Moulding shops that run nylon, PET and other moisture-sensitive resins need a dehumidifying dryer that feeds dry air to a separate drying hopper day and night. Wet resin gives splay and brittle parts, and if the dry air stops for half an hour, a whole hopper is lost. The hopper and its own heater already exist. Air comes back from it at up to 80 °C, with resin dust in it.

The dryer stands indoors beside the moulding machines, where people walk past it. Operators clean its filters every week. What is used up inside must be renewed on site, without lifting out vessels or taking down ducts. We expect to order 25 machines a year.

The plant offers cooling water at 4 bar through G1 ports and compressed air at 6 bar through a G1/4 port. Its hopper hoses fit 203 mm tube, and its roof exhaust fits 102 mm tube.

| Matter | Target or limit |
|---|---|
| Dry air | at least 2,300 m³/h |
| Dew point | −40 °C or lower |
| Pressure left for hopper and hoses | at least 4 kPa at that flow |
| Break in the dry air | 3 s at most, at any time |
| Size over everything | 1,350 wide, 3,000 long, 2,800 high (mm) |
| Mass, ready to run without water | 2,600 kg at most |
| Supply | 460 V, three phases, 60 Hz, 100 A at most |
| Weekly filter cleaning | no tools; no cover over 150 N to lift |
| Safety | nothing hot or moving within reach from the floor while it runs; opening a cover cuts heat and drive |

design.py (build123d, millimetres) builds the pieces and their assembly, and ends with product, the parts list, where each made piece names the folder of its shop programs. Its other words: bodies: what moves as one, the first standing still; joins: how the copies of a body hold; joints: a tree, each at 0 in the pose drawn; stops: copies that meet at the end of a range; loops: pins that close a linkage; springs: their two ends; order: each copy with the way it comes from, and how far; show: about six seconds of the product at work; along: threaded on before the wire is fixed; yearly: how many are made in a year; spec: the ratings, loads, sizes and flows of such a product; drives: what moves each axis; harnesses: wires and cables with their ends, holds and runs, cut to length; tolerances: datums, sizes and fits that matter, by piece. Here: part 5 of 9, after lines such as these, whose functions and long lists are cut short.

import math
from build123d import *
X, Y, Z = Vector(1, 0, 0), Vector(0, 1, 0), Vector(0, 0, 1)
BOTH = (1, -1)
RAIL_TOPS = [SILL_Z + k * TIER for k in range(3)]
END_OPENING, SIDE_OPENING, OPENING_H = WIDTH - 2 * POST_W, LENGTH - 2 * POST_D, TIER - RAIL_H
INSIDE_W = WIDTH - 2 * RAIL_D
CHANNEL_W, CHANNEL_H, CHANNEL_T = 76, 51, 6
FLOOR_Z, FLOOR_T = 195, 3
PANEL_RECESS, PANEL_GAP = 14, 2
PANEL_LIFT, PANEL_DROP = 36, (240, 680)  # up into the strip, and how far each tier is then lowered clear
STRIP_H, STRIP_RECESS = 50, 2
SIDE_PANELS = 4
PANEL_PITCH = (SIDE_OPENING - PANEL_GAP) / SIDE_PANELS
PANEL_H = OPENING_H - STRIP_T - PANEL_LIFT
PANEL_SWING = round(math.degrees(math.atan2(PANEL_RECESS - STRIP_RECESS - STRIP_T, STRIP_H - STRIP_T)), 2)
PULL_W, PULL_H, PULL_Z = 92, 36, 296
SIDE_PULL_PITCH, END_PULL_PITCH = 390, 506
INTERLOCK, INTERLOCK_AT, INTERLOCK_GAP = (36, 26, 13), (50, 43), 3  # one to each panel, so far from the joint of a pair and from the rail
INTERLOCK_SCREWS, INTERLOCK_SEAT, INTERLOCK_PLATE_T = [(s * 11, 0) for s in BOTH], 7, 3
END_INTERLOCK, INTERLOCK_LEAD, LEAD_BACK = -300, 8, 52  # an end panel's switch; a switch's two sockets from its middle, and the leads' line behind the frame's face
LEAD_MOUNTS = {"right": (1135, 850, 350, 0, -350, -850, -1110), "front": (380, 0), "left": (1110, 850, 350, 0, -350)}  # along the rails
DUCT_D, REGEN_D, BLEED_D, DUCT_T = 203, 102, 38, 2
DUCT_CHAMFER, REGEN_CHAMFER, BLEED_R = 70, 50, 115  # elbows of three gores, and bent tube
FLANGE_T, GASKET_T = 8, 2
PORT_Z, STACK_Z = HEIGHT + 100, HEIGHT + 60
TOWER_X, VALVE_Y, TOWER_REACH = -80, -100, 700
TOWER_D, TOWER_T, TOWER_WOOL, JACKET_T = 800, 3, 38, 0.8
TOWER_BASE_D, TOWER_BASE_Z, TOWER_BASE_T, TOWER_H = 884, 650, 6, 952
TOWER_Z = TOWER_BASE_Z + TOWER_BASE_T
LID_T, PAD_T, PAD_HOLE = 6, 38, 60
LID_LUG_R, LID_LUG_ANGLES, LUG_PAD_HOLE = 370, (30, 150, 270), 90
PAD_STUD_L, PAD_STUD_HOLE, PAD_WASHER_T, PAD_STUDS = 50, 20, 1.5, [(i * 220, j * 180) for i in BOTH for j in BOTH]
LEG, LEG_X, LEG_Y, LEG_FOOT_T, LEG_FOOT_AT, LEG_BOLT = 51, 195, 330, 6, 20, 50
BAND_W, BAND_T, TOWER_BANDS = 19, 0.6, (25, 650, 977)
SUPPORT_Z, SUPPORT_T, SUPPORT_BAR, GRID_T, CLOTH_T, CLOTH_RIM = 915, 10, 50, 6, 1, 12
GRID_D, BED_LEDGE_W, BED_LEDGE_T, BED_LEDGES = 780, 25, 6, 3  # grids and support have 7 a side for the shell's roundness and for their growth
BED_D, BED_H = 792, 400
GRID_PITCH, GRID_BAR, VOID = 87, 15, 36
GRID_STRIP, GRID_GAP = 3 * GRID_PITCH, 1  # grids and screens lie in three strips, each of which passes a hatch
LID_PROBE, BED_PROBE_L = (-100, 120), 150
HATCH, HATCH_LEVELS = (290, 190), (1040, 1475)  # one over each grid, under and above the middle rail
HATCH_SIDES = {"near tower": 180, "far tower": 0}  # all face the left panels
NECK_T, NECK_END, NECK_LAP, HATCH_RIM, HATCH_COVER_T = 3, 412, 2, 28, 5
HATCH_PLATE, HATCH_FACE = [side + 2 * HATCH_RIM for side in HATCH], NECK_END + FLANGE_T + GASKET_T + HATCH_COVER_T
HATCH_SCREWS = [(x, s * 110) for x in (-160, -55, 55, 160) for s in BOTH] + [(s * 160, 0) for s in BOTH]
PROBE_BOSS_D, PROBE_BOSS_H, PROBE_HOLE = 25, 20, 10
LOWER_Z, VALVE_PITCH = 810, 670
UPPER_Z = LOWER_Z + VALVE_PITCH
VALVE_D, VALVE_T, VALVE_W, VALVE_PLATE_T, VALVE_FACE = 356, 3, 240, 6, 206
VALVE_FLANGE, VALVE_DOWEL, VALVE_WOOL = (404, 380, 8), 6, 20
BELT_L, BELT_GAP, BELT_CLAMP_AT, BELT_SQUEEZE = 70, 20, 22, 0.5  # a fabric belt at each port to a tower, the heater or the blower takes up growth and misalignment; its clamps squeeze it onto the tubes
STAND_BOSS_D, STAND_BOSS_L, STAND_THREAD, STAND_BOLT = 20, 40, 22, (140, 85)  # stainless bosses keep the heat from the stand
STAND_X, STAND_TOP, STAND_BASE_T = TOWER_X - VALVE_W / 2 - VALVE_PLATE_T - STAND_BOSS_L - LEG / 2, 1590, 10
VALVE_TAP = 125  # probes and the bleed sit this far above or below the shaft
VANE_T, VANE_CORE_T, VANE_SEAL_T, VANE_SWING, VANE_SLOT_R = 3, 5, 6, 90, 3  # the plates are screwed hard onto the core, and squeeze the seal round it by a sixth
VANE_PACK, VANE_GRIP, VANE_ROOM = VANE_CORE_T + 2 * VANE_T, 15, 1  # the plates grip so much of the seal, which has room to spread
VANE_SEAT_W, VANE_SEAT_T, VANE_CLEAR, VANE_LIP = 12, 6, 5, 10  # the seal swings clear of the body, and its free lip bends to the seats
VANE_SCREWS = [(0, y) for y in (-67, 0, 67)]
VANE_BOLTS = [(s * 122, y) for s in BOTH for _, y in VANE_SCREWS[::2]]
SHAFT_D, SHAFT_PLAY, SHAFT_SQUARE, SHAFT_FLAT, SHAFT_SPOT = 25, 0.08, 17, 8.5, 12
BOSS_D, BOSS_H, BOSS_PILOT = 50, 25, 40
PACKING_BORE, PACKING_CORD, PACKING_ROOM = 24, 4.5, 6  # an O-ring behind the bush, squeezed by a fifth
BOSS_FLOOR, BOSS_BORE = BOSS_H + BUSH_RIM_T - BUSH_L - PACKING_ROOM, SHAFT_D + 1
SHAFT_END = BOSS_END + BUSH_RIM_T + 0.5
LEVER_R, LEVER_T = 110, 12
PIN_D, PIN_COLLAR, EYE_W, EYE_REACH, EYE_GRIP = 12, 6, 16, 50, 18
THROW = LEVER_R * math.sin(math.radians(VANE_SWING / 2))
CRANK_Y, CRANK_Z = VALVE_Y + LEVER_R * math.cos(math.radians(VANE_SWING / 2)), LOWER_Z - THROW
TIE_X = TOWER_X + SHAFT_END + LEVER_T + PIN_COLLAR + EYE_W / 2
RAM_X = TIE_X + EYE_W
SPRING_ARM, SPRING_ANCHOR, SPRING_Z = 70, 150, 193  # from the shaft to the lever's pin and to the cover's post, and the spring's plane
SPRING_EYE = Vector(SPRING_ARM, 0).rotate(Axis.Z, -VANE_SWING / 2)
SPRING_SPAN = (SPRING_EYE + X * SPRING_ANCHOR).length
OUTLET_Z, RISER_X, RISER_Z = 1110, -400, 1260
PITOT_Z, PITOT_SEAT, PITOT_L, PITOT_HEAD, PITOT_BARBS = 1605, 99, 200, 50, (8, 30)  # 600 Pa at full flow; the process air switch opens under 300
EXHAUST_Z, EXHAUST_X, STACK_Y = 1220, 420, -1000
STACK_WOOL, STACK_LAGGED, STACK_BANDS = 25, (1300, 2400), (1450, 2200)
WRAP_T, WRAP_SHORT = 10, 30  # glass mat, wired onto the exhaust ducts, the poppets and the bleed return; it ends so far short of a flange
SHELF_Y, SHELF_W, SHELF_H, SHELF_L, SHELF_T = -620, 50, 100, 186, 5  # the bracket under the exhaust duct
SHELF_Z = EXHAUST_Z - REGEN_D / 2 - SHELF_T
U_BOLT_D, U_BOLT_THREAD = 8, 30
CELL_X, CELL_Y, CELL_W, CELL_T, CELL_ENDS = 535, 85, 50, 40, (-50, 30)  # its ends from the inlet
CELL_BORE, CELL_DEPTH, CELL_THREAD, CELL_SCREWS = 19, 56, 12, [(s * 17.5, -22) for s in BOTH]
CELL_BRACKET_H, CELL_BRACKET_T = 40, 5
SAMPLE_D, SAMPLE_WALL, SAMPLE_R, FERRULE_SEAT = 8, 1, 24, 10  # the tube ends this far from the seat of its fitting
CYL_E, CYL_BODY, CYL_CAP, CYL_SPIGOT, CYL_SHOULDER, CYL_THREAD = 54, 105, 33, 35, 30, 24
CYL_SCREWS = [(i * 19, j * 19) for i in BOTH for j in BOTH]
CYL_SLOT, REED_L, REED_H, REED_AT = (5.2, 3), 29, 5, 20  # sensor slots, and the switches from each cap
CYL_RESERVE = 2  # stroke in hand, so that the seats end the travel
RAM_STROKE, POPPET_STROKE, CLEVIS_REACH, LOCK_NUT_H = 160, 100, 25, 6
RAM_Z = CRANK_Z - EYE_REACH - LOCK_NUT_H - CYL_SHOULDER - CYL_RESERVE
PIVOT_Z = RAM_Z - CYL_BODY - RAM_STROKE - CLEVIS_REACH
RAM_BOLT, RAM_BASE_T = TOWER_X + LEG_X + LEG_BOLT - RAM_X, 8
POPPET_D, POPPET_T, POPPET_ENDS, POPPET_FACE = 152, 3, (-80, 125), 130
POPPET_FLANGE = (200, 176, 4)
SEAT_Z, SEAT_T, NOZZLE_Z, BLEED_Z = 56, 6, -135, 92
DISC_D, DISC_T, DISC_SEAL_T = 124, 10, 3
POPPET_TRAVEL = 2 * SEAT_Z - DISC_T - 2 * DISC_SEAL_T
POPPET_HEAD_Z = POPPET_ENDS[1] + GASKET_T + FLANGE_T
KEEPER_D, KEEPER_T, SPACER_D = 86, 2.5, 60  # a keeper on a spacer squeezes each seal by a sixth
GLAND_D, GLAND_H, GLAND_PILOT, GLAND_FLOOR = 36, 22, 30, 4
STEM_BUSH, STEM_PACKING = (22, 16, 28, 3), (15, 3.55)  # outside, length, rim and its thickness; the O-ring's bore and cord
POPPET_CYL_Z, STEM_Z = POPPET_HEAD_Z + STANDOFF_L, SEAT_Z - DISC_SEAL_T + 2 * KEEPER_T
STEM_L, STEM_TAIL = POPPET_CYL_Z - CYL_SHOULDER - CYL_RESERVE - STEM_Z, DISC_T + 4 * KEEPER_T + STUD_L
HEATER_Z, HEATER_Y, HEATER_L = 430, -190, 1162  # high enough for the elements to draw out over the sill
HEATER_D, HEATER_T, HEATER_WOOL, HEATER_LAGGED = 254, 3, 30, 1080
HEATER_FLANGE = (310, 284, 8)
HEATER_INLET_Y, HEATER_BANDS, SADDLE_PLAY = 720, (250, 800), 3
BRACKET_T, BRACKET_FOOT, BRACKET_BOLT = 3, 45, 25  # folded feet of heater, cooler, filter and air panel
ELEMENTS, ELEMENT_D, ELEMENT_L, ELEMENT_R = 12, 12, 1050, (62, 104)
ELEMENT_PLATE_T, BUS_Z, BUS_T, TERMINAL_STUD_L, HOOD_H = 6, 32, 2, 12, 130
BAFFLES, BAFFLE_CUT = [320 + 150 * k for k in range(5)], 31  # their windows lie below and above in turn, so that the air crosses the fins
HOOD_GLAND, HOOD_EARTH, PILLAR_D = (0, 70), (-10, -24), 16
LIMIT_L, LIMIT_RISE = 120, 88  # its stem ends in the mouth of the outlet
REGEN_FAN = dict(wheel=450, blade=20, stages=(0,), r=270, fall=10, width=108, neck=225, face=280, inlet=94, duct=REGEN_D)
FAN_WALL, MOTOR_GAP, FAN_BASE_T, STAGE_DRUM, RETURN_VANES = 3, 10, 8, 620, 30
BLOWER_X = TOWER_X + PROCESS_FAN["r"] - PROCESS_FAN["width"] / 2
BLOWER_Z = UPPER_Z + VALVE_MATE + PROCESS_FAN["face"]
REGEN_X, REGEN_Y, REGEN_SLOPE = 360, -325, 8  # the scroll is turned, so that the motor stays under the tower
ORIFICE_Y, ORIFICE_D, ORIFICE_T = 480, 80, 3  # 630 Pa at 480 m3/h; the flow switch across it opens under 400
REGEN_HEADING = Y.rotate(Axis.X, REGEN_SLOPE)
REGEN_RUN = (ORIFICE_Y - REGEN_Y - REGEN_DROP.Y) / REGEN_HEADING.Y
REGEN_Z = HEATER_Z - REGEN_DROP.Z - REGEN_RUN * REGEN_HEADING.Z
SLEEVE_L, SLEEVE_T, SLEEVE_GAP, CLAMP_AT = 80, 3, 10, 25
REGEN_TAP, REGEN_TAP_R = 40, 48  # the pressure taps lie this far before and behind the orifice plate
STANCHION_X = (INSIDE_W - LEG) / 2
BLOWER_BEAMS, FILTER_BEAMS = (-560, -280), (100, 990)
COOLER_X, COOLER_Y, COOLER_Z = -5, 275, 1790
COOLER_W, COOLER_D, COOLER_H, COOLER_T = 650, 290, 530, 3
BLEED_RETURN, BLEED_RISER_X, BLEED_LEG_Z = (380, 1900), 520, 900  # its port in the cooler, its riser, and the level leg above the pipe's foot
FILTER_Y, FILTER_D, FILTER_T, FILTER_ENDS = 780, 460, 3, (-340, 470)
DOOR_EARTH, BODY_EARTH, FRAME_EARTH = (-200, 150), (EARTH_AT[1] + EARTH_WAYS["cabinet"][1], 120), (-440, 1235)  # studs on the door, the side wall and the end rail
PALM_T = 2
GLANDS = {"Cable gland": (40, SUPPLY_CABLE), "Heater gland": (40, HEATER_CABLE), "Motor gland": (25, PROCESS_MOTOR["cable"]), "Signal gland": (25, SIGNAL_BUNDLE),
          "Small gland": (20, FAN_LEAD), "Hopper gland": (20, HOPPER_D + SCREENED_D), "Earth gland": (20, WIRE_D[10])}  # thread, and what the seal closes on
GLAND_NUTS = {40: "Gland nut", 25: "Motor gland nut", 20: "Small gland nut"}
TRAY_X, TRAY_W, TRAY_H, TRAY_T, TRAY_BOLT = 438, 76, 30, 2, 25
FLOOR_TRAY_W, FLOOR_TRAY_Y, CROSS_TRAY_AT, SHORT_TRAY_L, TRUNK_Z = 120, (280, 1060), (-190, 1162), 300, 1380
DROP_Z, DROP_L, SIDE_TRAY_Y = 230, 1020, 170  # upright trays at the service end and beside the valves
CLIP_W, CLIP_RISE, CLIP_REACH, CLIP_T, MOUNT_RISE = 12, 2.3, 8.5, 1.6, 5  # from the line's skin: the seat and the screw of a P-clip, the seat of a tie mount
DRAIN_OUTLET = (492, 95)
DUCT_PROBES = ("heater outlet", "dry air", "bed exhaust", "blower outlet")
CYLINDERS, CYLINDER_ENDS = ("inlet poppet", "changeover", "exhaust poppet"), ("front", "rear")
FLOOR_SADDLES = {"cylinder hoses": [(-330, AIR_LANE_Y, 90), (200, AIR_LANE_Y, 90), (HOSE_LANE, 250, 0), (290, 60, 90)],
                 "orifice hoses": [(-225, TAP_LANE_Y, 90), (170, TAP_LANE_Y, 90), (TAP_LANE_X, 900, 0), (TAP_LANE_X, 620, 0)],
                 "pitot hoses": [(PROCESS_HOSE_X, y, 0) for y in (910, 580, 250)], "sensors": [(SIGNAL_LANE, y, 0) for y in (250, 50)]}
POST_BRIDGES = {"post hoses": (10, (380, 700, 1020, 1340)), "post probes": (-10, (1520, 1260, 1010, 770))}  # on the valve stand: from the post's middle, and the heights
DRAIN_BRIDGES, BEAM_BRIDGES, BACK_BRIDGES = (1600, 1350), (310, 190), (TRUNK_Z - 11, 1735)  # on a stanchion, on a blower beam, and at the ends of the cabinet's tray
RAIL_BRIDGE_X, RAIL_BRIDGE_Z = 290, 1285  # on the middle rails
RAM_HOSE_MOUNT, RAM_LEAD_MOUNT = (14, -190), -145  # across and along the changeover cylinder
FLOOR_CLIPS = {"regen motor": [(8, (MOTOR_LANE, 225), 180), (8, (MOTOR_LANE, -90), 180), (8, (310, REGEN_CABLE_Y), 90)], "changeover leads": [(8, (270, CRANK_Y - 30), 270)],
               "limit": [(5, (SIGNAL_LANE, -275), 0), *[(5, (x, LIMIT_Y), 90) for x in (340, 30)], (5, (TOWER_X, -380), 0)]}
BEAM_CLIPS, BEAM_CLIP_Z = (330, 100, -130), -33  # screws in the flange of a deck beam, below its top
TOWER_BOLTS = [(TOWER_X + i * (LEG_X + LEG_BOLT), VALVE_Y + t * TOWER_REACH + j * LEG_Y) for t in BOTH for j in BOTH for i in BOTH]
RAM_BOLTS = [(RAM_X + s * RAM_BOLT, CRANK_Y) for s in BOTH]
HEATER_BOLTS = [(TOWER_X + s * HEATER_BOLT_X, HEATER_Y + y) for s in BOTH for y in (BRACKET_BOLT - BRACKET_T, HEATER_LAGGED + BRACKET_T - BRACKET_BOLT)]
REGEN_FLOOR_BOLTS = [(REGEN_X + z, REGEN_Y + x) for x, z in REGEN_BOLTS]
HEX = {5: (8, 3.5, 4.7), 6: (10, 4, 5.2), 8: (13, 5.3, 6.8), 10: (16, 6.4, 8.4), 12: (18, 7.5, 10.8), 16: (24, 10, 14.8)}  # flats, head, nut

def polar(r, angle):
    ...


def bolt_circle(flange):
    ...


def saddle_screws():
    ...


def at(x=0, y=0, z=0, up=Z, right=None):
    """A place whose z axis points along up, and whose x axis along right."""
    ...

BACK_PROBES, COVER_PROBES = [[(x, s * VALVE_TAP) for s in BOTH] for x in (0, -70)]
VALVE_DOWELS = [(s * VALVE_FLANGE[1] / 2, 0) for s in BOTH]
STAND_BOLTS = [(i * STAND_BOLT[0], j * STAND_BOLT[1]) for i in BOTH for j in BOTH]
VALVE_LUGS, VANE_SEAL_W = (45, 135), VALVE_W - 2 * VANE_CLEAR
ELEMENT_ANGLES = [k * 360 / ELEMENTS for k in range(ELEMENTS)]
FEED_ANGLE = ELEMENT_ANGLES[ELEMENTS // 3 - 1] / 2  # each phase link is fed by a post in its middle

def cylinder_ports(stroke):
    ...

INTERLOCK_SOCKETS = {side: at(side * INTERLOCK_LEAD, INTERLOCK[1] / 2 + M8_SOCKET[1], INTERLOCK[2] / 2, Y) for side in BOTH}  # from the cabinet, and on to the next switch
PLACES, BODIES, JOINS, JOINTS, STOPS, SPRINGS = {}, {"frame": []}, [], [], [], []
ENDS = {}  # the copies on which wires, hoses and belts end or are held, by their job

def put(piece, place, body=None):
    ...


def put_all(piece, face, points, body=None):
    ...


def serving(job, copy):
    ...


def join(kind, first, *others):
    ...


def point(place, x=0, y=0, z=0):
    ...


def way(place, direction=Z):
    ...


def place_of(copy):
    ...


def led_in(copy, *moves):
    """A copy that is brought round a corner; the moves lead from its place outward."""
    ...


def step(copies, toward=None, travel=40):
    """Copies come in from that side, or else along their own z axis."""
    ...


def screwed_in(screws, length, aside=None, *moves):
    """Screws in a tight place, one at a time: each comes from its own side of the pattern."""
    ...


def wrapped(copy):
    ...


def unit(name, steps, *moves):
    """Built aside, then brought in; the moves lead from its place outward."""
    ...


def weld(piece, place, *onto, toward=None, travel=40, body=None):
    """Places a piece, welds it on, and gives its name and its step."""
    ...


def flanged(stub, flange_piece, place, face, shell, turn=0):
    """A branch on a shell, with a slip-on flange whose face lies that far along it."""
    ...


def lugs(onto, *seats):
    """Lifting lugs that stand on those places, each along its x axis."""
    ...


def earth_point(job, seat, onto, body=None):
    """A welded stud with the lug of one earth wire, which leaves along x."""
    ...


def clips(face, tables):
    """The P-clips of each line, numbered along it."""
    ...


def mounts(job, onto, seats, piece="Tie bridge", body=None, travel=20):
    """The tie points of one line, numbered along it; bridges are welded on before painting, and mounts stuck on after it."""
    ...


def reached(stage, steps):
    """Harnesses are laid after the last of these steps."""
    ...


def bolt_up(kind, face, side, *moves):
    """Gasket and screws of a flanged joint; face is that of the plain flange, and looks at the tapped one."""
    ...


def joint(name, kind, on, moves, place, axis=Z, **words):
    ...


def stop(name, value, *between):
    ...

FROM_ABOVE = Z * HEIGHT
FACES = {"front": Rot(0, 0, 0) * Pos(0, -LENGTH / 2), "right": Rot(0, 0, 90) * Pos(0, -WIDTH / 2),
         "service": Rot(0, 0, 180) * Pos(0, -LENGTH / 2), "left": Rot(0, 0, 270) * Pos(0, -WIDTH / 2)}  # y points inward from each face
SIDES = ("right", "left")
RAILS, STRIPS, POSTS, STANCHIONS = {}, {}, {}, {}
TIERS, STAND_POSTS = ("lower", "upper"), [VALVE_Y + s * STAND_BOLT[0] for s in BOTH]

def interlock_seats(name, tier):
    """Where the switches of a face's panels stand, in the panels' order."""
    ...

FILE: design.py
def cable_ways():
    """The trays and tie bridges are welded on before the frame is painted."""
    uprights = [weld("Drop tray", place, RAILS[name, 0], RAILS[name, 1])
                for name, place in (("service", at(TRAY_X, SIDE_OPENING / 2, DROP_Z, -Y)), ("right", at(INSIDE_W / 2, SIDE_TRAY_Y, DROP_Z, -X, -Y)))]
    steps = [*[fitted for _, fitted in uprights], weld("Floor tray", at(TRAY_X + (TRAY_W - FLOOR_TRAY_W) / 2, FLOOR_TRAY_Y[0], FLOOR_Z), "Floor sheet-1")[1],
             weld("Short tray", at(*CROSS_TRAY_AT, FLOOR_Z, Z, -Y), "Floor sheet-1")[1],
             weld("Cell bracket", CELL * at(-CELL_T / 2 - CELL_BRACKET_T, 0, 0, X), uprights[1][0], toward=-Y)[1],
             *[mounts(job, "Stand post-1", [at(STAND_X + x, STAND_POSTS[0] + LEG / 2, z, Y) for z in levels]) for job, (x, levels) in POST_BRIDGES.items()],
             mounts("drain hose", STANCHIONS["right", FILTER_BEAMS[0]], [at(STANCHION_X, FILTER_BEAMS[0] + LEG / 2, z, Y) for z in DRAIN_BRIDGES]),
             mounts("exhaust leads", RAILS["right", 1], [at(INSIDE_W / 2, SIDE_TRAY_Y, RAIL_BRIDGE_Z, -X)]),
             mounts("rail", RAILS["service", 1], [at(RAIL_BRIDGE_X, SIDE_OPENING / 2, RAIL_BRIDGE_Z, -Y, Z)]),
             *earth_point("frame", at(FRAME_EARTH[0], SIDE_OPENING / 2, FRAME_EARTH[1], -Y, Z), RAILS["service", 1]), *clips(at(0, 0, FLOOR_Z), FLOOR_CLIPS),
             step([serving((job, k), put("Tie saddle", at(x, y, FLOOR_Z) * Rot(0, 0, turn))) for job, places in FLOOR_SADDLES.items() for k, (x, y, turn) in enumerate(places)], travel=20),
             step(put_all("Pan screw M5x10", at(0, 0, FLOOR_Z + CLIP_T), saddle_screws()), travel=20),
             step(serving("drain outlet", put("Air bulkhead", at(*DRAIN_OUTLET, FLOOR_Z - FLOOR_T, -Z))), travel=100), led_in(put("Device nut", at(*DRAIN_OUTLET, FLOOR_Z)), Z * 20, X * -200, Z * 200)]
    for name, tier in STRIPS:
        for k, seat in enumerate(interlock_seats(name, tier)):
            steps += [step(serving((name, tier, k), put("Interlock switch", seat))), step(put_all("Pan screw M5x10", seat * Pos(0, 0, INTERLOCK_SEAT), INTERLOCK_SCREWS))]
        if name in LEAD_MOUNTS:
            steps.append(mounts(f"{TIERS[tier]} {name} rail", RAILS[name, tier], [FACES[name] * at(x, LEAD_BACK, RAIL_TOPS[tier], Z, Y) for x in LEAD_MOUNTS[name]], "Lead mount", travel=80))
    return steps + [step([put("Bridging plug", place_of(ENDS["left", tier, 0]) * INTERLOCK_SOCKETS[-1]) for tier in (0, 1)])]


def panels():
    """A panel has no fastener: it only stands on its rail, hooked over the ledge. Hands lift it into the strip, swing its foot out and take it away."""
    steps = []
    for (name, tier), strip in STRIPS.items():
        piece = "Side panel" if name in SIDES else "End panel" if name == "front" else "Service panel"
        count, pitch = (SIDE_PANELS, SIDE_PULL_PITCH) if name in SIDES else (1, END_PULL_PITCH)
        for k in range(count):
            body = f"{name} {TIERS[tier]} panel" + (f" {k + 1}" if count > 1 else "")
            place = FACES[name] * Pos((k - (count - 1) / 2) * PANEL_PITCH, PANEL_RECESS, RAIL_TOPS[tier])
            sheet, top = put(piece, place, body), place * Pos(0, 0, PANEL_H)
            pulls = [join("snap", put("Pocket pull", place * at(s * pitch / 2, 0, PULL_Z, -Y), body), sheet) for s in BOTH]
            about = [round(v) for v in way(place, -X)]
            joint(body, "turn-slide", "frame", body, top, about=about, range={"slide": [-PANEL_DROP[tier], PANEL_LIFT], "turn": [0, PANEL_SWING]},
                  after={f"{body}.slide": PANEL_LIFT, f"{body}.turn": PANEL_SWING}, holds_by="hand", loose=True, lifts_off=True)
            stop(f"{body}.slide", PANEL_LIFT, sheet, strip)
            stop(f"{body}.turn", PANEL_SWING, sheet, strip)
            magnet = join("glue", put("Interlock magnet", interlock_seats(name, tier)[k] * Pos(0, 0, INTERLOCK[2] + INTERLOCK_GAP), body), sheet)
            built = [{"put": [sheet]}, step(pulls), step(magnet, way(place, Y))]
            steps += unit(body, built, way(place, -Y) * 8.5, Z * (2 - STRIP_H), way(place, -Y) * 100)
            steps[-1]["turn"] = {"at": point(top, y=1750), "axis": about, "angle": 1.15}  # lifts it as its foot comes out
    return steps


HEATER = at(TOWER_X, HEATER_Y, HEATER_Z, Y, -X)
ELEMENT_PLATE = HEATER * Pos(0, 0, HEATER_L + GASKET_T)


def gland(job, piece, face, wall, *moves, size=None):
    body, nut = serving(job, put(piece, face)), GLAND_NUTS[size or GLANDS[piece][0]]
    return [led_in(body, *moves) if moves else step(body, travel=200), step(put(nut, face * at(0, 0, -wall, -Z)), travel=90)]


def heater():
    shell, floor = put("Heater shell", HEATER), FLOOR_Z - HEATER_Z
    wall, wall_step = weld("Heater end wall", HEATER * Pos(0, floor, -BRACKET_T), shell, toward=-Y)
    tap = HEATER * at(0, LIMIT_RISE, -BRACKET_T, -Z, -X)
    steps = [{"put": [shell]}, wall_step, weld("Probe boss", tap, wall)[1],
             step(put("Heater saddle", HEATER * at(0, floor, HEATER_LAGGED + BRACKET_T, -Z, -X)), Y, 140),
             weld("Heater ring", HEATER * Pos(0, 0, HEATER_L - FLANGE_T), shell)[1],
             weld("Heater outlet", at(TOWER_X, VALVE_Y, HEATER_Z, Z, Y), shell, travel=80)[1],
             *flanged("Heater inlet", "Tapped regen flange", at(TOWER_X, HEATER_INLET_Y, HEATER_Z, X), REGEN_X - POPPET_FACE - GASKET_T - TOWER_X, shell),
             wrapped(put("Heater insulation", HEATER)), wrapped(skin := put("Heater jacket", HEATER)),
             *[wrapped(join("clamp", put("Heater band", HEATER * Pos(0, 0, z) * Rot(0, 0, 90)), skin)) for z in HEATER_BANDS],
             step(join("glue", put("Heater end pad", HEATER * at(0, 0, -BRACKET_T, -Z, -X)), wall)),
             step(serving("limit", put("Limit thermostat", tap * Pos(0, 0, PROBE_BOSS_H))), travel=160)]
    return unit("regeneration heater", steps, FROM_ABOVE) + floor_bolts(8, HEATER_BOLTS[::2], BRACKET_T) + floor_bolts(8, HEATER_BOLTS[1::2], BRACKET_T, X * 50, Z * 90)


def heating_elements():
    """The bundle slides in, and out for service, through the lower opening of the service end."""
    plate, outside = put("Element plate", ELEMENT_PLATE), ELEMENT_PLATE * Pos(0, 0, ELEMENT_PLATE_T)
    rod, rod_step = weld("Baffle rod", ELEMENT_PLATE * at(up=-Z), plate)
    studs = [polar(r, a) for r in ELEMENT_R for a in ELEMENT_ANGLES]
    links = [ELEMENT_PLATE * Pos(0, 0, BUS_Z) * Rot(0, 0, a) for a in (0, 120, 240)]
    posts = [link * Rot(0, 0, FEED_ANGLE) * Pos(ELEMENT_R[1], 0) * Rot(0, 0, 180) for link in links]
    linked = [fitted for k, (link, post) in enumerate(zip(links, posts)) for fitted in unit(f"phase link {k + 1}", [
        {"put": [put("Phase link", link)]}, step(put("Cap screw M6x20", post * at(up=-Z))), step(put("Nut M6", post * Pos(0, 0, BUS_T)))], Y * 40)]
    on_links = ELEMENT_PLATE * Pos(0, 0, BUS_Z + BUS_T)
    fed = [post * Pos(0, 0, BUS_T + HEX[6][2]) for post in posts]  # each lug lies between two nuts
    bundle = [{"put": [plate]}, rod_step, weld("Hood pillar", outside, plate)[1], *earth_point("heater", outside * Pos(*HOOD_EARTH), plate),
              *[weld("Element baffle", ELEMENT_PLATE * Pos(0, 0, -z) * Rot(0, 0, 180 * k), rod, toward=-Y, travel=ELEMENT_L)[1] for k, z in enumerate(BAFFLES)],
              step([put("Heating element", ELEMENT_PLATE * Rot(0, 0, a) * Pos(sum(ELEMENT_R) / 2, 0)) for a in ELEMENT_ANGLES], -Y, ELEMENT_L),
              step(put_all("Element nut", outside, studs), travel=50),
              step(put("Star link", links[0])), *linked, step(put_all("Nut M5", on_links, studs)), step([put("Phase lug", seat) for seat in fed]),
              step([put("Flange nut M6", seat * Pos(0, 0, PALM_T)) for seat in fed])]
    hood, cap = put("Hood shell", outside), outside * Pos(0, 0, HOOD_H + DUCT_T)
    return [step(put("Heater gasket", HEATER * Pos(0, 0, HEATER_L)), travel=400), *unit("element bundle", bundle, Y * (ELEMENT_L + 400)),
            *reached("elements", [step(put_all("Bolt M8x20", outside, bolt_circle(HEATER_FLANGE)), travel=400)]),
            *unit("terminal hood", [{"put": [hood]}, weld("Hood cap", outside * Pos(0, 0, HOOD_H), hood)[1], *gland("hood gland", "Heater gland", cap * Pos(*HOOD_GLAND), DUCT_T)], Y * 400),
            step(put("Flange bolt M8x16", cap), travel=300)]


def floor_bolts(size, points, foot, *moves):
    """M12 pass through a floor channel, M8 through the floor sheet alone."""
    screw, nut, under = ("Bolt M12x35", "Nut M12", FLOOR_T + CHANNEL_T) if size == 12 else ("Flange bolt M8x20", "Flange nut M8", FLOOR_T)
    return [*screwed_in(put_all(screw, at(0, 0, FLOOR_Z + foot), points), 35, *moves),
            step([put(nut, at(x, y, FLOOR_Z - under, -Z)) for x, y in points], travel=120)]


PROCESS_BLOWER, REGEN_BLOWER = at(BLOWER_X, VALVE_Y, BLOWER_Z, Y, -X), at(REGEN_X, REGEN_Y, REGEN_Z, X)


def blower(name, place, spin, *moves):
    body = f"{name.lower()} wheel"
    joint(f"{name.lower()} blower", "hinge", "frame", body, place, Z * spin)
    return {"put": [put(f"{name} blower housing", place), put(f"{name} blower motor", place), put(f"{name} blower wheel", place, body)], "path": [list(move) for move in (*moves, FROM_ABOVE)]}


def sleeve(kind, place, *tubes):
    """A silicone sleeve pushed over the gap between two tubes, and the steps of its two clamps."""
    hose = join("press", put(f"{kind} sleeve", place * Pos(0, 0, -SLEEVE_L / 2)), *tubes)
    return step(hose, travel=SLEEVE_L), [wrapped(join("clamp", put(f"{kind} clamp", place * Pos(0, 0, s * CLAMP_AT)), hose)) for s in BOTH]


def belt(kind, stub, mate, along, screws):
    """A fabric belt lapped round the gap between a diverter's stub and its mate, and its two clamps, whose screws point that way."""
    place = at(*point(place_of(stub), z=VALVE_FACE + BELT_GAP / 2), along, screws.cross(along))
    cloth = join("clamp", put(f"{kind} belt", place * Pos(0, 0, -BELT_L / 2)), stub, mate)
    return [wrapped(cloth), *[wrapped(join("clamp", put(f"{kind} clamp", place * Pos(0, 0, s * BELT_CLAMP_AT)), cloth)) for s in BOTH]]


def cylinder(job, name, place, stroke, body, rod_body, slot, swivel):
    """Meter-out controllers set its speed. Their hoses leave along the cylinder's x, each swivelled toward the rear by its angle."""
    steps = [{"put": [put(name, place, body), put(f"{name} rod", place * Pos(0, 0, CYL_RESERVE), rod_body)]}]
    barrel, floor = steps[0]["put"][0], CYL_E / 2 - 1.5 - CYL_SLOT[1]
    reeds = [join("clamp", serving(f"{job} {end}", put("Reed switch", place * at(slot * floor, 0, z, X * slot, Y), body)), barrel)
             for end, z in zip(CYLINDER_ENDS, (-CYL_CAP - REED_AT, CYL_CAP + REED_AT - CYL_BODY - stroke))]
    throttles = [serving(f"{job} {end} port", put("Speed controller", place * at(0, CYL_E / 2, z, Y) * Rot(0, 0, angle), body))
                 for end, z, angle in zip(CYLINDER_ENDS, cylinder_ports(stroke), swivel)]
    return steps + [step(throttles), step(reeds)]


def poppet(name, place, ports, swivel, seal):
    """The cylinder's ports face +x (1) or -x (-1)."""
    shell, (low, high) = put("Poppet body", place), POPPET_ENDS
    bleed_seat, seat_step = weld("Poppet seat", place * Pos(0, 0, SEAT_Z), shell, travel=100)
    root = POPPET_D / 2 - 2 * POPPET_T
    steps = [{"put": [shell]}, seat_step,
             weld("Poppet ring", place * Pos(0, 0, high - FLANGE_T), shell)[1], weld("Poppet ring", place * at(0, 0, low + FLANGE_T, -Z), shell)[1],
             *flanged("Poppet port", "Regen flange", place * at(up=X, right=Z), POPPET_FACE, shell),
             *flanged("Poppet bleed port", "Tapped bleed flange", place * at(0, root, BLEED_Z, Y), POPPET_FACE - root, shell)]
    top = SEAT_Z - DISC_SEAL_T
    outside, mounting = place * Pos(0, 0, POPPET_HEAD_Z), place * at(0, 0, POPPET_CYL_Z, -Z, Y * ports)
    lid = put("Poppet head", outside * at(up=-Z))
    hub, hub_step = weld("Stem gland", outside, lid)
    actuator = [*cylinder(name, "Poppet cylinder", mounting, POPPET_STROKE, None, name, ports, swivel), step(put_all("Cylinder pillar", mounting, CYL_SCREWS))]
    head = [{"put": [lid]}, hub_step, step(put("Stem packing", outside * Pos(0, 0, GLAND_FLOOR + STEM_PACKING[1] / 2))), step(join("press", put("Stem bush", outside * Pos(0, 0, GLAND_H)), hub)),
            *unit(f"{name} cylinder", actuator, way(place) * 60), step(put_all("Cap screw M6x20", place * at(0, 0, high + GASKET_T, -Z), CYL_SCREWS)),
            step(put("Poppet stem", place * Pos(0, 0, STEM_Z), name), -way(place), STEM_L)]
    plate, sides = put("Poppet disc", place * Pos(0, 0, top - DISC_T), name), (place * Pos(0, 0, top), place * at(0, 0, top - DISC_T, -Z))
    seals = [join("glue", put(seal, side, name), plate) for side in sides]
    (spacer, keeper), lower = [(put("Seal spacer", side, name), put("Seal keeper", side * Pos(0, 0, KEEPER_T), name)) for side in sides]
    nozzle, cover_face = put("Poppet nozzle", place * at(0, 0, -SEAT_Z - SEAT_T, -Z)), place * at(0, 0, low - GASKET_T, -Z)
    room_seat, room_step = weld("Room seat", place * Pos(0, 0, -SEAT_Z - SEAT_T), nozzle)
    cover = [{"put": [nozzle]}, room_step, weld("Poppet cover", cover_face, nozzle, travel=80)[1],
             weld("Tapped regen flange", place * at(0, 0, NOZZLE_Z + FLANGE_T, -Z), nozzle)[1]]
    steps += [step(put("Poppet gasket", place * Pos(0, 0, high))), *unit(f"{name} head", head, way(place) * 150),
              step(put_all("Bolt M8x20", outside, bolt_circle(POPPET_FLANGE))),
              *[step(copy, -way(place), 150) for copy in (keeper, spacer)], *unit(f"{name} disc", [{"put": [plate]}, *map(step, seals)], way(place) * -150),
              *[step(copy, travel=150) for copy in (*lower, put("Lock nut M10", sides[1] * Pos(0, 0, 2 * KEEPER_T), name))],
              step(put("Poppet gasket", place * at(0, 0, low, -Z))), *unit(f"{name} cover", cover, way(place) * -60),
              step(put_all("Bolt M8x20", cover_face * Pos(0, 0, FLANGE_T), bolt_circle(POPPET_FLANGE)))]
    steps.append(wrapped(join("tie", put("Poppet wrap", place), shell)))
    joint(name, "slide", "frame", name, outside, -Z, range=[0, POPPET_TRAVEL])
    stop(name, 0, seals[0], bleed_seat)
    stop(name, POPPET_TRAVEL, seals[1], room_seat)
    return unit(f"{name} valve", steps, FROM_ABOVE) + bolt_up("Regen", place * at(POPPET_FACE, 0, 0, X), Z, Y * 14)


def regeneration_air():
    valve = poppet("inlet poppet", at(REGEN_X, HEATER_INLET_Y, HEATER_Z, Y, -X), 1, (180, 180), "Hot poppet seal")
    fan = [blower("Regen", REGEN_BLOWER, 1), *floor_bolts(8, REGEN_FLOOR_BOLTS, FAN_BASE_T, Y * 60, Z * 500)]
    neck = REGEN_BLOWER * Pos(0, 0, REGEN_FAN["inlet"] - 30)
    element = join("press", put("Intake filter", neck), "Regen blower housing-1")
    orifice, face = at(REGEN_X, ORIFICE_Y, HEATER_Z, Y, Z), at(REGEN_X, HEATER_INLET_Y + NOZZLE_Z - GASKET_T, HEATER_Z, Y)
    slope = at(*orifice.position, -REGEN_HEADING, REGEN_HEADING.cross(X))
    hose, clamps = sleeve("Regen", slope * at(0, 0, REGEN_RUN - REGEN_FAN["face"] - SLEEVE_GAP / 2, -Z, Y), "Regen blower housing-1", "Regen duct-1")
    plate = put("Orifice plate", orifice)
    pipe = [{"put": [plate]}]
    for job, piece, place, down in (("regen high", "Regen duct", slope, X), ("regen low", "Orifice duct", orifice * Pos(0, 0, ORIFICE_T), -X)):
        (tube, fitted), tap = weld(piece, place, plate), place * at(0, -REGEN_TAP_R, REGEN_TAP, -Y, down)
        pipe += [fitted, weld("Probe boss", tap, tube)[1], step(serving(f"{job} tap", put("Air elbow", tap * Pos(0, 0, PROBE_BOSS_H))))]
    pipe = unit("regeneration duct", [*pipe, weld("Regen flange", face * Pos(0, 0, -FLANGE_T), tube)[1]], REGEN_HEADING * 50, FROM_ABOVE)
    return [*fan, step(element), wrapped(join("clamp", put("Lever clamp", neck * Pos(0, 0, 14)), element)), hose, *pipe, *clamps, *valve, *bolt_up("Regen", face, Z, Z * 20)]


def hatch_neck(hatch, shell):
    """Two sills and two jambs stand on the shell, and carry the tapped frame. The hatch's z points out from the tower's axis, its y up."""
    w, h = HATCH
    walls = [weld("Hatch sill", hatch * at(0, s * h / 2, 0, Y * s, X * -s), shell, toward=way(hatch)) for s in BOTH]
    walls += [weld("Hatch jamb", hatch * at(s * w / 2, 0, NECK_END, X * s, -Z), shell, *[sill for sill, _ in walls], toward=way(hatch), travel=50) for s in BOTH]
    return [*[fitted for _, fitted in walls], weld("Hatch frame", hatch * Pos(0, 0, NECK_END), *[wall for wall, _ in walls])[1]]


def grid_strips(name, level, cloth_z, lift):
    """Three strips, each with its wire cloth spot-welded on. They pass the hatch at +x when lifted so far; the outer two go in first, and are pushed aside."""
    strips, steps = [], []
    for k, (kind, side) in enumerate((("Side", 1), ("Side", -1), ("Bed", 0))):
        place = level * Rot(0, 0, 180 * (side < 0))
        grid = put(f"{kind} grid", place)
        cloth, fitted = weld(f"{kind} screen", place * Pos(0, 0, cloth_z), grid, toward=Z * math.copysign(1, cloth_z))
        built = [{"put": [grid]}, fitted]
        if cloth_z < 0 and not side:
            built.append(weld("Grid handle", place * at(2.5 * GRID_PITCH, 0, GRID_T, Z, Y), grid)[1])
        strips.append((grid, cloth))
        steps += unit(f"{name} grid {k + 1}", built, Z * lift, *[way(level, Y * -side) * GRID_STRIP] * abs(side), way(level, X) * 900)
    return strips, steps


def tower(name, kind, turn, *moves):
    """The upper grid floats on the beads and follows them as they settle: the drying air presses down, and the regeneration air lifts with a quarter of the bed's weight."""
    place = at(TOWER_X, VALVE_Y) * Rot(0, 0, turn) * Pos(0, -TOWER_REACH)
    base, facing = put("Tower base", place * Pos(0, 0, TOWER_BASE_Z)), place * Rot(0, 0, HATCH_SIDES[name])
    shell, shell_step = weld(f"{kind} shell", place * Pos(0, 0, TOWER_Z), base)
    steps = [{"put": [base]}, shell_step]
    for i in BOTH:
        for j in BOTH:
            leg, fitted = weld("Tower leg", place * at(i * LEG_X, j * LEG_Y, TOWER_BASE_Z, -Z), base)
            steps += [fitted, weld("Tower foot", place * at(i * LEG_X, j * LEG_Y, FLOOR_Z, Z, X * i), leg, toward=-Z)[1]]
    for tier, z in zip(TIERS, (LOWER_Z, UPPER_Z)):
        ENDS[name, tier], fitted = weld("Tower port", place * at(0, 0, z, Y, Z), shell, travel=80)
        steps.append(fitted)
    hatches = [facing * at(0, 0, z, X) for z in HATCH_LEVELS]
    ledges = [weld("Bed ledge", place * Pos(0, 0, SUPPORT_Z - BED_LEDGE_T) * Rot(0, 0, k * 360 / BED_LEDGES), shell, travel=1000) for k in range(BED_LEDGES)]
    support, support_step = weld("Bed support", place * Pos(0, 0, SUPPORT_Z), *[arc for arc, _ in ledges], travel=1000)
    lid, lid_step = weld("Tower lid", place * Pos(0, 0, TOWER_Z + TOWER_H), shell)
    outside, under = place_of(lid) * Pos(0, 0, LID_T), place * at(0, 0, TOWER_BASE_Z, -Z)
    steps += [*[fitted for hatch in hatches for fitted in hatch_neck(hatch, shell)], *[fitted for _, fitted in ledges], support_step, lid_step,
              weld("Probe boss", outside * Pos(*LID_PROBE), lid)[1], *lugs(lid, *[outside * Rot(0, 0, a) * at(LID_LUG_R, 0, 0, Z, Y) for a in LID_LUG_ANGLES]),
              step([join("weld", stud, base) for stud in put_all("Pad stud", under, PAD_STUDS)])]
    floor = SUPPORT_Z + SUPPORT_T + GRID_T + CLOTH_T
    beads = put("Desiccant bed", place * Pos(0, 0, floor))
    lower, laid = grid_strips(f"{name} lower", facing * Pos(0, 0, SUPPORT_Z + SUPPORT_T), GRID_T, 40)
    upper, topped = grid_strips(f"{name} upper", facing * Pos(0, 0, floor + BED_H + CLOTH_T), -CLOTH_T, 100)
    for (grid, cloth), (_, top_cloth) in zip(lower, upper):
        for resting, seat in ((grid, support), (beads, cloth), (top_cloth, beads)):
            join("rests", resting, seat)
    for hatch, filling in zip(hatches, (laid, [{"put": [beads], "in_place": "poured"}, *topped])):
        steps += [*filling, step(put("Hatch gasket", hatch * Pos(0, 0, NECK_END + FLANGE_T))), step(put("Hatch cover", hatch * Pos(0, 0, HATCH_FACE - HATCH_COVER_T))),
                  step(put_all("Bolt M8x16", hatch * Pos(0, 0, HATCH_FACE), HATCH_SCREWS))]
    steps += [step(put("Tower floor pad", under), travel=500),
              *[step(put_all(piece, under * Pos(0, 0, z), PAD_STUDS)) for piece, z in (("Pad washer", PAD_T), ("Nut M6", PAD_T + PAD_WASHER_T))],
              wrapped(put(f"{kind} insulation", place * Pos(0, 0, TOWER_Z))), step(join("glue", put("Tower lid pad", outside), lid), travel=60),
              wrapped(skin := put(f"{kind} jacket", place * Pos(0, 0, TOWER_Z))),
              *[wrapped(join("clamp", put("Tower band", place * Pos(0, 0, TOWER_Z + z) * Rot(0, 0, 45)), skin)) for z in TOWER_BANDS],
              step(serving(name, put("Bed thermocouple", outside * Pos(*LID_PROBE, PROBE_BOSS_H))), travel=BED_PROBE_L + 20)]
    feet = [p for p in TOWER_BOLTS if abs(p[1] - place.position.Y) < TOWER_D / 2]
    return [*unit(name, steps, *moves, FROM_ABOVE), *floor_bolts(12, feet, LEG_FOOT_T, X * 10, Z * 300), *[wrapped(put("Hatch quilt", hatch * Pos(0, 0, HATCH_FACE))) for hatch in hatches]]


def gores(after, pieces, corners):
    """Mitred tubes welded end to end from corner to corner. The first corner only gives the direction before them."""
    corners, steps = [Vector(*c) for c in corners], []
    runs = [(b - a).normalized() for a, b in zip(corners, corners[1:])]
    for k, piece in enumerate(pieces, 1):
        inside = runs[k] * runs[k].dot(runs[k - 1]) - runs[k - 1]
        after, fitted = weld(piece, at(*corners[k], runs[k], inside), after)
        steps.append(fitted)
    return after, steps


LOWER_VALVE, UPPER_VALVE = at(TOWER_X, VALVE_Y, LOWER_Z, X), at(TOWER_X, VALVE_Y, UPPER_Z, X)
OUTLET_FACE, EXHAUST_FACE = at(RISER_X, VALVE_Y, RISER_Z), at(EXHAUST_X - POPPET_FACE - GASKET_T, VALVE_Y, EXHAUST_Z, X)
COVER_PAD = at(0, VALVE_TAP, VALVE_W / 2 + VALVE_PLATE_T + FLANGE_T + GASKET_T, -Z)


def valve_port(valve, toward):
    return valve * at(up=toward, right=Z)


def outlet_bend(shell):
    c = DUCT_CHAMFER
    stub, first = weld("Diverter outlet port", LOWER_VALVE * at(up=Y, right=-Z), shell)
    corners = [(TOWER_X, LOWER_Z), (TOWER_X, OUTLET_Z - c), (TOWER_X - c, OUTLET_Z), (RISER_X + c, OUTLET_Z), (RISER_X, OUTLET_Z + c), (RISER_X, RISER_Z)]
    neck, steps = gores(stub, ["Outlet gore", "Outlet run", "Outlet gore", "Outlet neck"], [(x, VALVE_Y, z) for x, z in corners])
    return [first, *steps, weld("Tapped duct flange", OUTLET_FACE * Pos(0, 0, -FLANGE_T), neck)[1], weld("Diverter hot port", valve_port(LOWER_VALVE, -Y), shell)[1]]


def exhaust_bend(shell):
    c = REGEN_CHAMFER
    stub, first = weld("Diverter exhaust port", valve_port(UPPER_VALVE, -Y), shell)
    corners = [(TOWER_X, UPPER_Z), (TOWER_X, EXHAUST_Z + c), (TOWER_X + c, EXHAUST_Z), (EXHAUST_FACE.position.X, EXHAUST_Z)]
    leg, steps = gores(stub, ["Exhaust gore", "Exhaust leg"], [(x, VALVE_Y, z) for x, z in corners])
    return [first, *steps, weld("Tapped regen flange", EXHAUST_FACE * Pos(0, 0, -FLANGE_T), leg)[1], weld("Diverter port", valve_port(UPPER_VALVE, Y), shell)[1]]

def diverter(name, valve, bend, pin, lip, *moves):
    """The tensioner's spring passes over centre, and keeps the vane on either seat without air."""
    body, shell, half = f"{name} vane", put("Diverter shell", valve), VALVE_W / 2
    front, rear = valve * Pos(0, 0, half + VALVE_PLATE_T), valve * at(0, 0, -half - VALVE_PLATE_T, -Z)
    back, back_step = weld("Diverter back", valve * at(0, 0, -half, -Z), shell)
    seats = [join("weld", put("Vane seat", valve * Rot(0, 0, s * VANE_SWING / 2 + a) * at(0, s * (VANE_SEAL_T + VANE_SEAT_T) / 2, 0, -Y)), shell, back) for s in (-1, 1) for a in (0, 180)]
    rim, rim_step = weld("Diverter ring", valve * Pos(0, 0, half - GASKET_T - FLANGE_T), shell)
    stubs = {bed: weld("Diverter port", valve_port(valve, X * s), shell) for bed, s in zip(("far tower", "near tower"), BOTH)}
    steps = [{"put": [shell]}, back_step, step(seats, X, VALVE_W), rim_step, *[fitted for _, fitted in stubs.values()],
             *lugs(shell, *[valve * Rot(0, 0, a) * at(VALVE_D / 2, 0, 0, X, Z) for a in VALVE_LUGS]), *bend(shell),
             *[weld(piece, rear * Pos(*p), back)[1] for piece, points in (("Probe boss", BACK_PROBES), ("Stand boss", STAND_BOLTS)) for p in points],
             step([join("press", dowel, rim) for dowel in put_all("Cover dowel", place_of(rim), VALVE_DOWELS)])]

    def bearing(face, plate):
        hub, fitted = weld("Bearing boss", face, plate)
        return [fitted, step(put("Shaft packing", face * Pos(0, 0, BOSS_FLOOR + PACKING_CORD / 2))), step(join("press", put("Shaft bush", face * Pos(0, 0, BOSS_H)), hub))]

    vane = valve * Rot(0, 0, -VANE_SWING / 2)
    blade, pack = vane * at(up=Y), VANE_PACK / 2
    plates = [put("Vane plate", blade * Pos(0, 0, z), body) for z in (-pack, pack - VANE_T)]
    core, seal = put("Vane core", blade * Pos(0, 0, -VANE_CORE_T / 2), body), put(lip, blade * Pos(0, 0, -VANE_SEAL_T / 2), body)
    rotor = [{"put": [put("Vane shaft", vane, body)]},
             *unit(f"{body} pack", [{"put": [plates[0]]}, *map(step, (core, seal, plates[1]))], way(vane, X) * 200),
             step(put_all("Button screw M6x20", blade * Pos(0, 0, SHAFT_FLAT), VANE_SCREWS, body) + put_all("Cap screw M6x20", blade * Pos(0, 0, pack), VANE_BOLTS, body)),
             step(put_all("Lock nut M6", blade * at(0, 0, -pack, -Z), VANE_BOLTS, body))]
    cover, lever = put("Diverter cover", valve * Pos(0, 0, half)), put("Vane lever", vane * Pos(0, 0, SHAFT_END), body)
    _, post_step = weld("Spring post", front * Pos(-SPRING_ANCHOR, 0), cover)
    pins = [weld(piece, vane * Pos(r, 0, SHAFT_END + LEVER_T), lever, body=body)[1] for piece, r in ((pin, LEVER_R), ("Spring pin", SPRING_ARM))]
    rotor = unit(body, rotor, X * 300)
    rotor[1]["turn"] = {"at": point(valve), "axis": [1, 0, 0], "angle": VANE_SWING / 2}  # it passes between the seats at half its swing
    steps += [*bearing(rear, back), *rotor, step(put("Diverter gasket", valve * Pos(0, 0, half - GASKET_T)), travel=60),
              *unit(f"{name} diverter cover", [{"put": [cover]}, weld("Tapped bleed flange", front * Pos(0, VALVE_TAP), cover)[1], post_step,
                                               *[weld("Probe boss", front * Pos(*p), cover)[1] for p in COVER_PROBES], *bearing(front, cover)], X * 60),
              step(put_all("Bolt M8x16", front, bolt_circle(VALVE_FLANGE))),
              wrapped(put("Diverter insulation", valve)), step(join("glue", put("Cover insulation", front), cover), travel=80),
              *unit(f"{name} lever", [{"put": [lever]}, *pins], X * 30)]
    for end in (vane * Pos(0, 0, SHAFT_END + LEVER_T), vane * at(0, 0, -SHAFT_END, -Z)):
        steps += [step(put("Shaft washer", end, body)), step(put("Flange bolt M8x16", end * Pos(0, 0, 1.5), body))]
    tensioner = valve * at(-SPRING_ANCHOR, 0, SPRING_Z, (pull := (SPRING_EYE + X * SPRING_ANCHOR).normalized()), pull.cross(Z))
    SPRINGS.append({"copy": put("Tension spring", tensioner), "from": ["frame", point(tensioner)], "to": [body, point(tensioner, z=SPRING_SPAN)]})
    steps.append(step(SPRINGS[-1]["copy"], Z, 30))
    behind, before = ([face * Pos(*p, PROBE_BOSS_H) for p in points] for face, points in ((rear, BACK_PROBES), (front, COVER_PROBES[::-1])))
    sensing, spare = (before, behind) if name == "upper" else (behind, before)  # the riser stands behind the upper valve, so its probes draw out at the front
    probes = [put("Duct thermocouple", seat) for seat in sensing]
    ENDS.update(zip(DUCT_PROBES[2 * TIERS.index(name):], probes))
    steps += [step(probes, travel=101), step([put("Port plug", seat) for seat in spare])]
    joint(body, "hinge", "frame", body, valve, range=[0, VANE_SWING])
    stop(body, 0, seal, seats[0])
    stop(body, VANE_SWING, seal, seats[2])
    return [*unit(f"{name} diverter", steps, *moves), step(put_all("Flange bolt M8x70", rear * Pos(0, 0, STAND_BOSS_L + LEG), STAND_BOLTS), travel=80),
            *[fitted for bed, (stub, _) in stubs.items() for fitted in belt("Duct", stub, ENDS[bed, name], Y, X)]]


def valves():
    steps = diverter("lower", LOWER_VALVE, outlet_bend, "Long crank pin", "Hot vane seal", FROM_ABOVE) + belt("Regen", "Diverter hot port-1", "Heater outlet-1", Z, -X)
    gasket, *screws = bolt_up("Bleed", LOWER_VALVE * COVER_PAD, X)
    steps += [gasket, step(put("Sensor flange", LOWER_VALVE * COVER_PAD * at(up=-Z))), *screws]
    face = OUTLET_FACE * at(0, 0, GASKET_T, -Z)
    riser = put("Outlet riser", face * at(0, 0, -DUCT_T, -Z))
    gasket, *screws = bolt_up("Duct", face, Z, None, Z * 200)
    tap = at(RISER_X, VALVE_Y + PITOT_SEAT, PITOT_Z, Y, -X)
    steps += [gasket, *unit("dry air riser", [{"put": [riser]}, weld("Duct flange", face * Pos(0, 0, -FLANGE_T), riser)[1], weld("Probe boss", tap, riser)[1]], FROM_ABOVE), *screws,
              step(put("Pitot tube", tap * Pos(0, 0, PROBE_BOSS_H)), travel=PITOT_L + 2)]
    steps += diverter("upper", UPPER_VALVE, exhaust_bend, "Short crank pin", "Vane seal", FROM_ABOVE) + linkage()
    steps += poppet("exhaust poppet", at(EXHAUST_X, VALVE_Y, EXHAUST_Z, Y, -X), -1, (0, -45), "Poppet seal")
    face, c = at(EXHAUST_X, VALVE_Y + NOZZLE_Z - GASKET_T, EXHAUST_Z, Y, Z), REGEN_CHAMFER
    run = put("Exhaust run", face * at(0, 0, -DUCT_T, -Z))
    corners = [(VALVE_Y, EXHAUST_Z), (STACK_Y + c, EXHAUST_Z), (STACK_Y, EXHAUST_Z + c), (STACK_Y, STACK_Z)]
    stack = [{"put": [run]}, weld("Regen flange", face * Pos(0, 0, -FLANGE_T), run)[1], *gores(run, ["Exhaust gore", "Exhaust stack"], [(EXHAUST_X, y, z) for y, z in corners])[1]]
    stack.append(step(join("press", put("Stack insulation", at(EXHAUST_X, STACK_Y, STACK_LAGGED[0])), "Exhaust stack-1"), travel=STACK_Z - STACK_LAGGED[0] + 20))
    stack += [wrapped(join("clamp", put("Stack band", at(EXHAUST_X, STACK_Y, z, Z, -Y)), "Stack insulation-1")) for z in STACK_BANDS]
    steps += unit("exhaust stack", stack, FROM_ABOVE) + bolt_up("Regen", face, Z, Z * 20, X * -130)
    steps += [step(put("U bolt", at(EXHAUST_X, SHELF_Y, EXHAUST_Z)), travel=130),
              step(put_all("Flange nut M8", at(EXHAUST_X, SHELF_Y, SHELF_Z, -Z), [(s * (REGEN_D + U_BOLT_D) / 2, 0) for s in BOTH]))]
    steps += [wrapped(join("tie", put("Run wrap", at(EXHAUST_X, SHELF_Y + s * SHELF_W / 2, EXHAUST_Z, Y * s)), run)) for s in BOTH]
    steps.append(wrapped(join("tie", put("Leg wrap", EXHAUST_FACE * at(0, 0, -DUCT_T - WRAP_SHORT, -Z)), "Exhaust leg-1")))
    rise = POPPET_FACE + GASKET_T
    for piece, ends, *moves in (("Bleed supply pipe", (UPPER_VALVE * COVER_PAD, at(EXHAUST_X, VALVE_Y + BLEED_Z, EXHAUST_Z + rise, -Z))),
                        ("Bleed return pipe", (at(REGEN_X, HEATER_INLET_Y + BLEED_Z, HEATER_Z + rise, -Z), COOLER_BLEED), Z * 20, Y * 150, X * -20)):
        pipe = put(piece, at(*point(ends[0], z=-DUCT_T)))
        steps += unit(piece.lower(), [{"put": [pipe]}, *[weld("Bleed flange", end * Pos(0, 0, -FLANGE_T), pipe)[1] for end in ends]], *moves, FROM_ABOVE)
        for end in ends:
            from_the_side = (None, Z * 40, Y * 60, X * 300) if way(end).Z < -0.5 else ()
            steps += [] if end is COOLER_BLEED else bolt_up("Bleed", end, way(end, -Y), *from_the_side)
    return steps


def dew_point_cell():
    """The cell keeps the sensor away from the hot valve."""
    tap, (bottom, top) = LOWER_VALVE * COVER_PAD * at(0, 0, -FLANGE_T, -Z), CELL_ENDS
    fittings = [put("Compression fitting", seat) for seat in (tap, CELL * at(0, -CELL_W / 2, 0, -Y))]
    tube = join("crimp", put("Sample tube", at(*point(tap, z=FERRULE_SEAT))), *fittings)  # the ferrules are swaged onto it
    cell = [{"put": [put("Sample cell", CELL)]}, step(fittings[1]), step(put("Sample throttle", CELL * at(0, 0, bottom, -Z))),
            step(serving("dew point", put("Dew point sensor", CELL * Pos(0, 0, top))), travel=60)]
    return [step(fittings[0]), step(tube, X, 600), *unit("dew point cell", cell, Y * 18, X * 150),
            step(put_all("Cap screw M6x50", CELL * at(CELL_T / 2, 0, 0, X), CELL_SCREWS), travel=120)]


RAM, CELL = at(RAM_X, CRANK_Y, RAM_Z), at(CELL_X, CELL_Y, LOWER_Z + VALVE_TAP)


def linkage():
    """One cylinder swings the lower lever; the tie rod takes the upper lever with it."""
    base = put("Cylinder base", at(RAM_X, CRANK_Y, FLOOR_Z))
    bracket = unit("cylinder bracket", [{"put": [base]}, weld("Cylinder post", at(RAM_X, CRANK_Y, PIVOT_Z), base)[1]], Z * -60)
    pins = [at(TIE_X, CRANK_Y, CRANK_Z, X, Z), at(TIE_X, CRANK_Y, CRANK_Z + VALVE_PITCH, X, -Z)]
    tie = [{"put": [put("Tie rod", at(TIE_X, CRANK_Y, CRANK_Z + EYE_REACH - EYE_GRIP), "tie rod")]}]
    for pin in pins:
        tie += [step(put("Thin nut M12", pin * at(EYE_REACH, 0, 0, X), "tie rod"), way(pin, -X)), step(put("Rod end", pin, "tie rod"), way(pin, -X))]
    rear, eye, pivot = RAM * at(0, 0, -CYL_BODY - RAM_STROKE, -Z), at(RAM_X, CRANK_Y, CRANK_Z, X, -Z), at(RAM_X, CRANK_Y, PIVOT_Z, -X)
    seats = [("ram hose", "Hose mount", at(RAM_HOSE_MOUNT[0], CYL_E / 2 - 1.5, RAM_HOSE_MOUNT[1], Y, -X)), ("ram lead", "Hose mount", at(CYL_E / 2 - 1.5, 0, RAM_LEAD_MOUNT, X))]
    ram = [*cylinder("changeover", "Changeover cylinder", RAM, RAM_STROKE, "cylinder", "cylinder rod", 1, (90, 90)),
           step(put("Rear clevis", rear, "cylinder")), step(put_all("Cap screw M6x20", rear * Pos(0, 0, 9), CYL_SCREWS, "cylinder")),
           *[mounts(job, "Changeover cylinder-1", [RAM * seat], piece, "cylinder") for job, piece, seat in seats],
           step(put("Rod nut", RAM * Pos(0, 0, CYL_SHOULDER + CYL_RESERVE), "cylinder rod")), step(put("Cylinder rod end", eye, "cylinder rod"), Z),
           *bracket, step(put("Clevis pin", pivot), X, 70), step(join("snap", put("Clevis clip", pivot * Pos(0, 0, 26.2)), "Clevis pin-1"), -Y, 30)]
    steps = [*unit("tie rod", tie, X * 60), *unit("changeover cylinder", ram, X * 60, Y * 80, Z * 280), *floor_bolts(12, RAM_BOLTS, RAM_BASE_T, None, Y * 100, X * 60, Z * 300),
             step([put("Lock nut M10", p * Pos(0, 0, EYE_W / 2 + 0.2), body) for p, body in ((eye, "lower vane"), (pins[1], "upper vane"))])]
    joint("tie rod", "hinge", "lower vane", "tie rod", pins[0])
    joint("cylinder pivot", "hinge", "frame", "cylinder", pivot)
    joint("changeover", "slide", "cylinder", "cylinder rod", RAM, range=[0, round(2 * THROW, 2)])
    return steps


COOLER, FILTER = at(COOLER_X, COOLER_Y, COOLER_Z), at(0, FILTER_Y, BLOWER_Z, X)
COOLER_BLEED = at(COOLER_X + COOLER_W / 2 + FLANGE_T + GASKET_T, *BLEED_RETURN, -X)


def beam_line(size):
    """How far from a deck beam's top the line in its clips lies."""
    return BEAM_CLIP_Z + size / 2 + CLIP_REACH
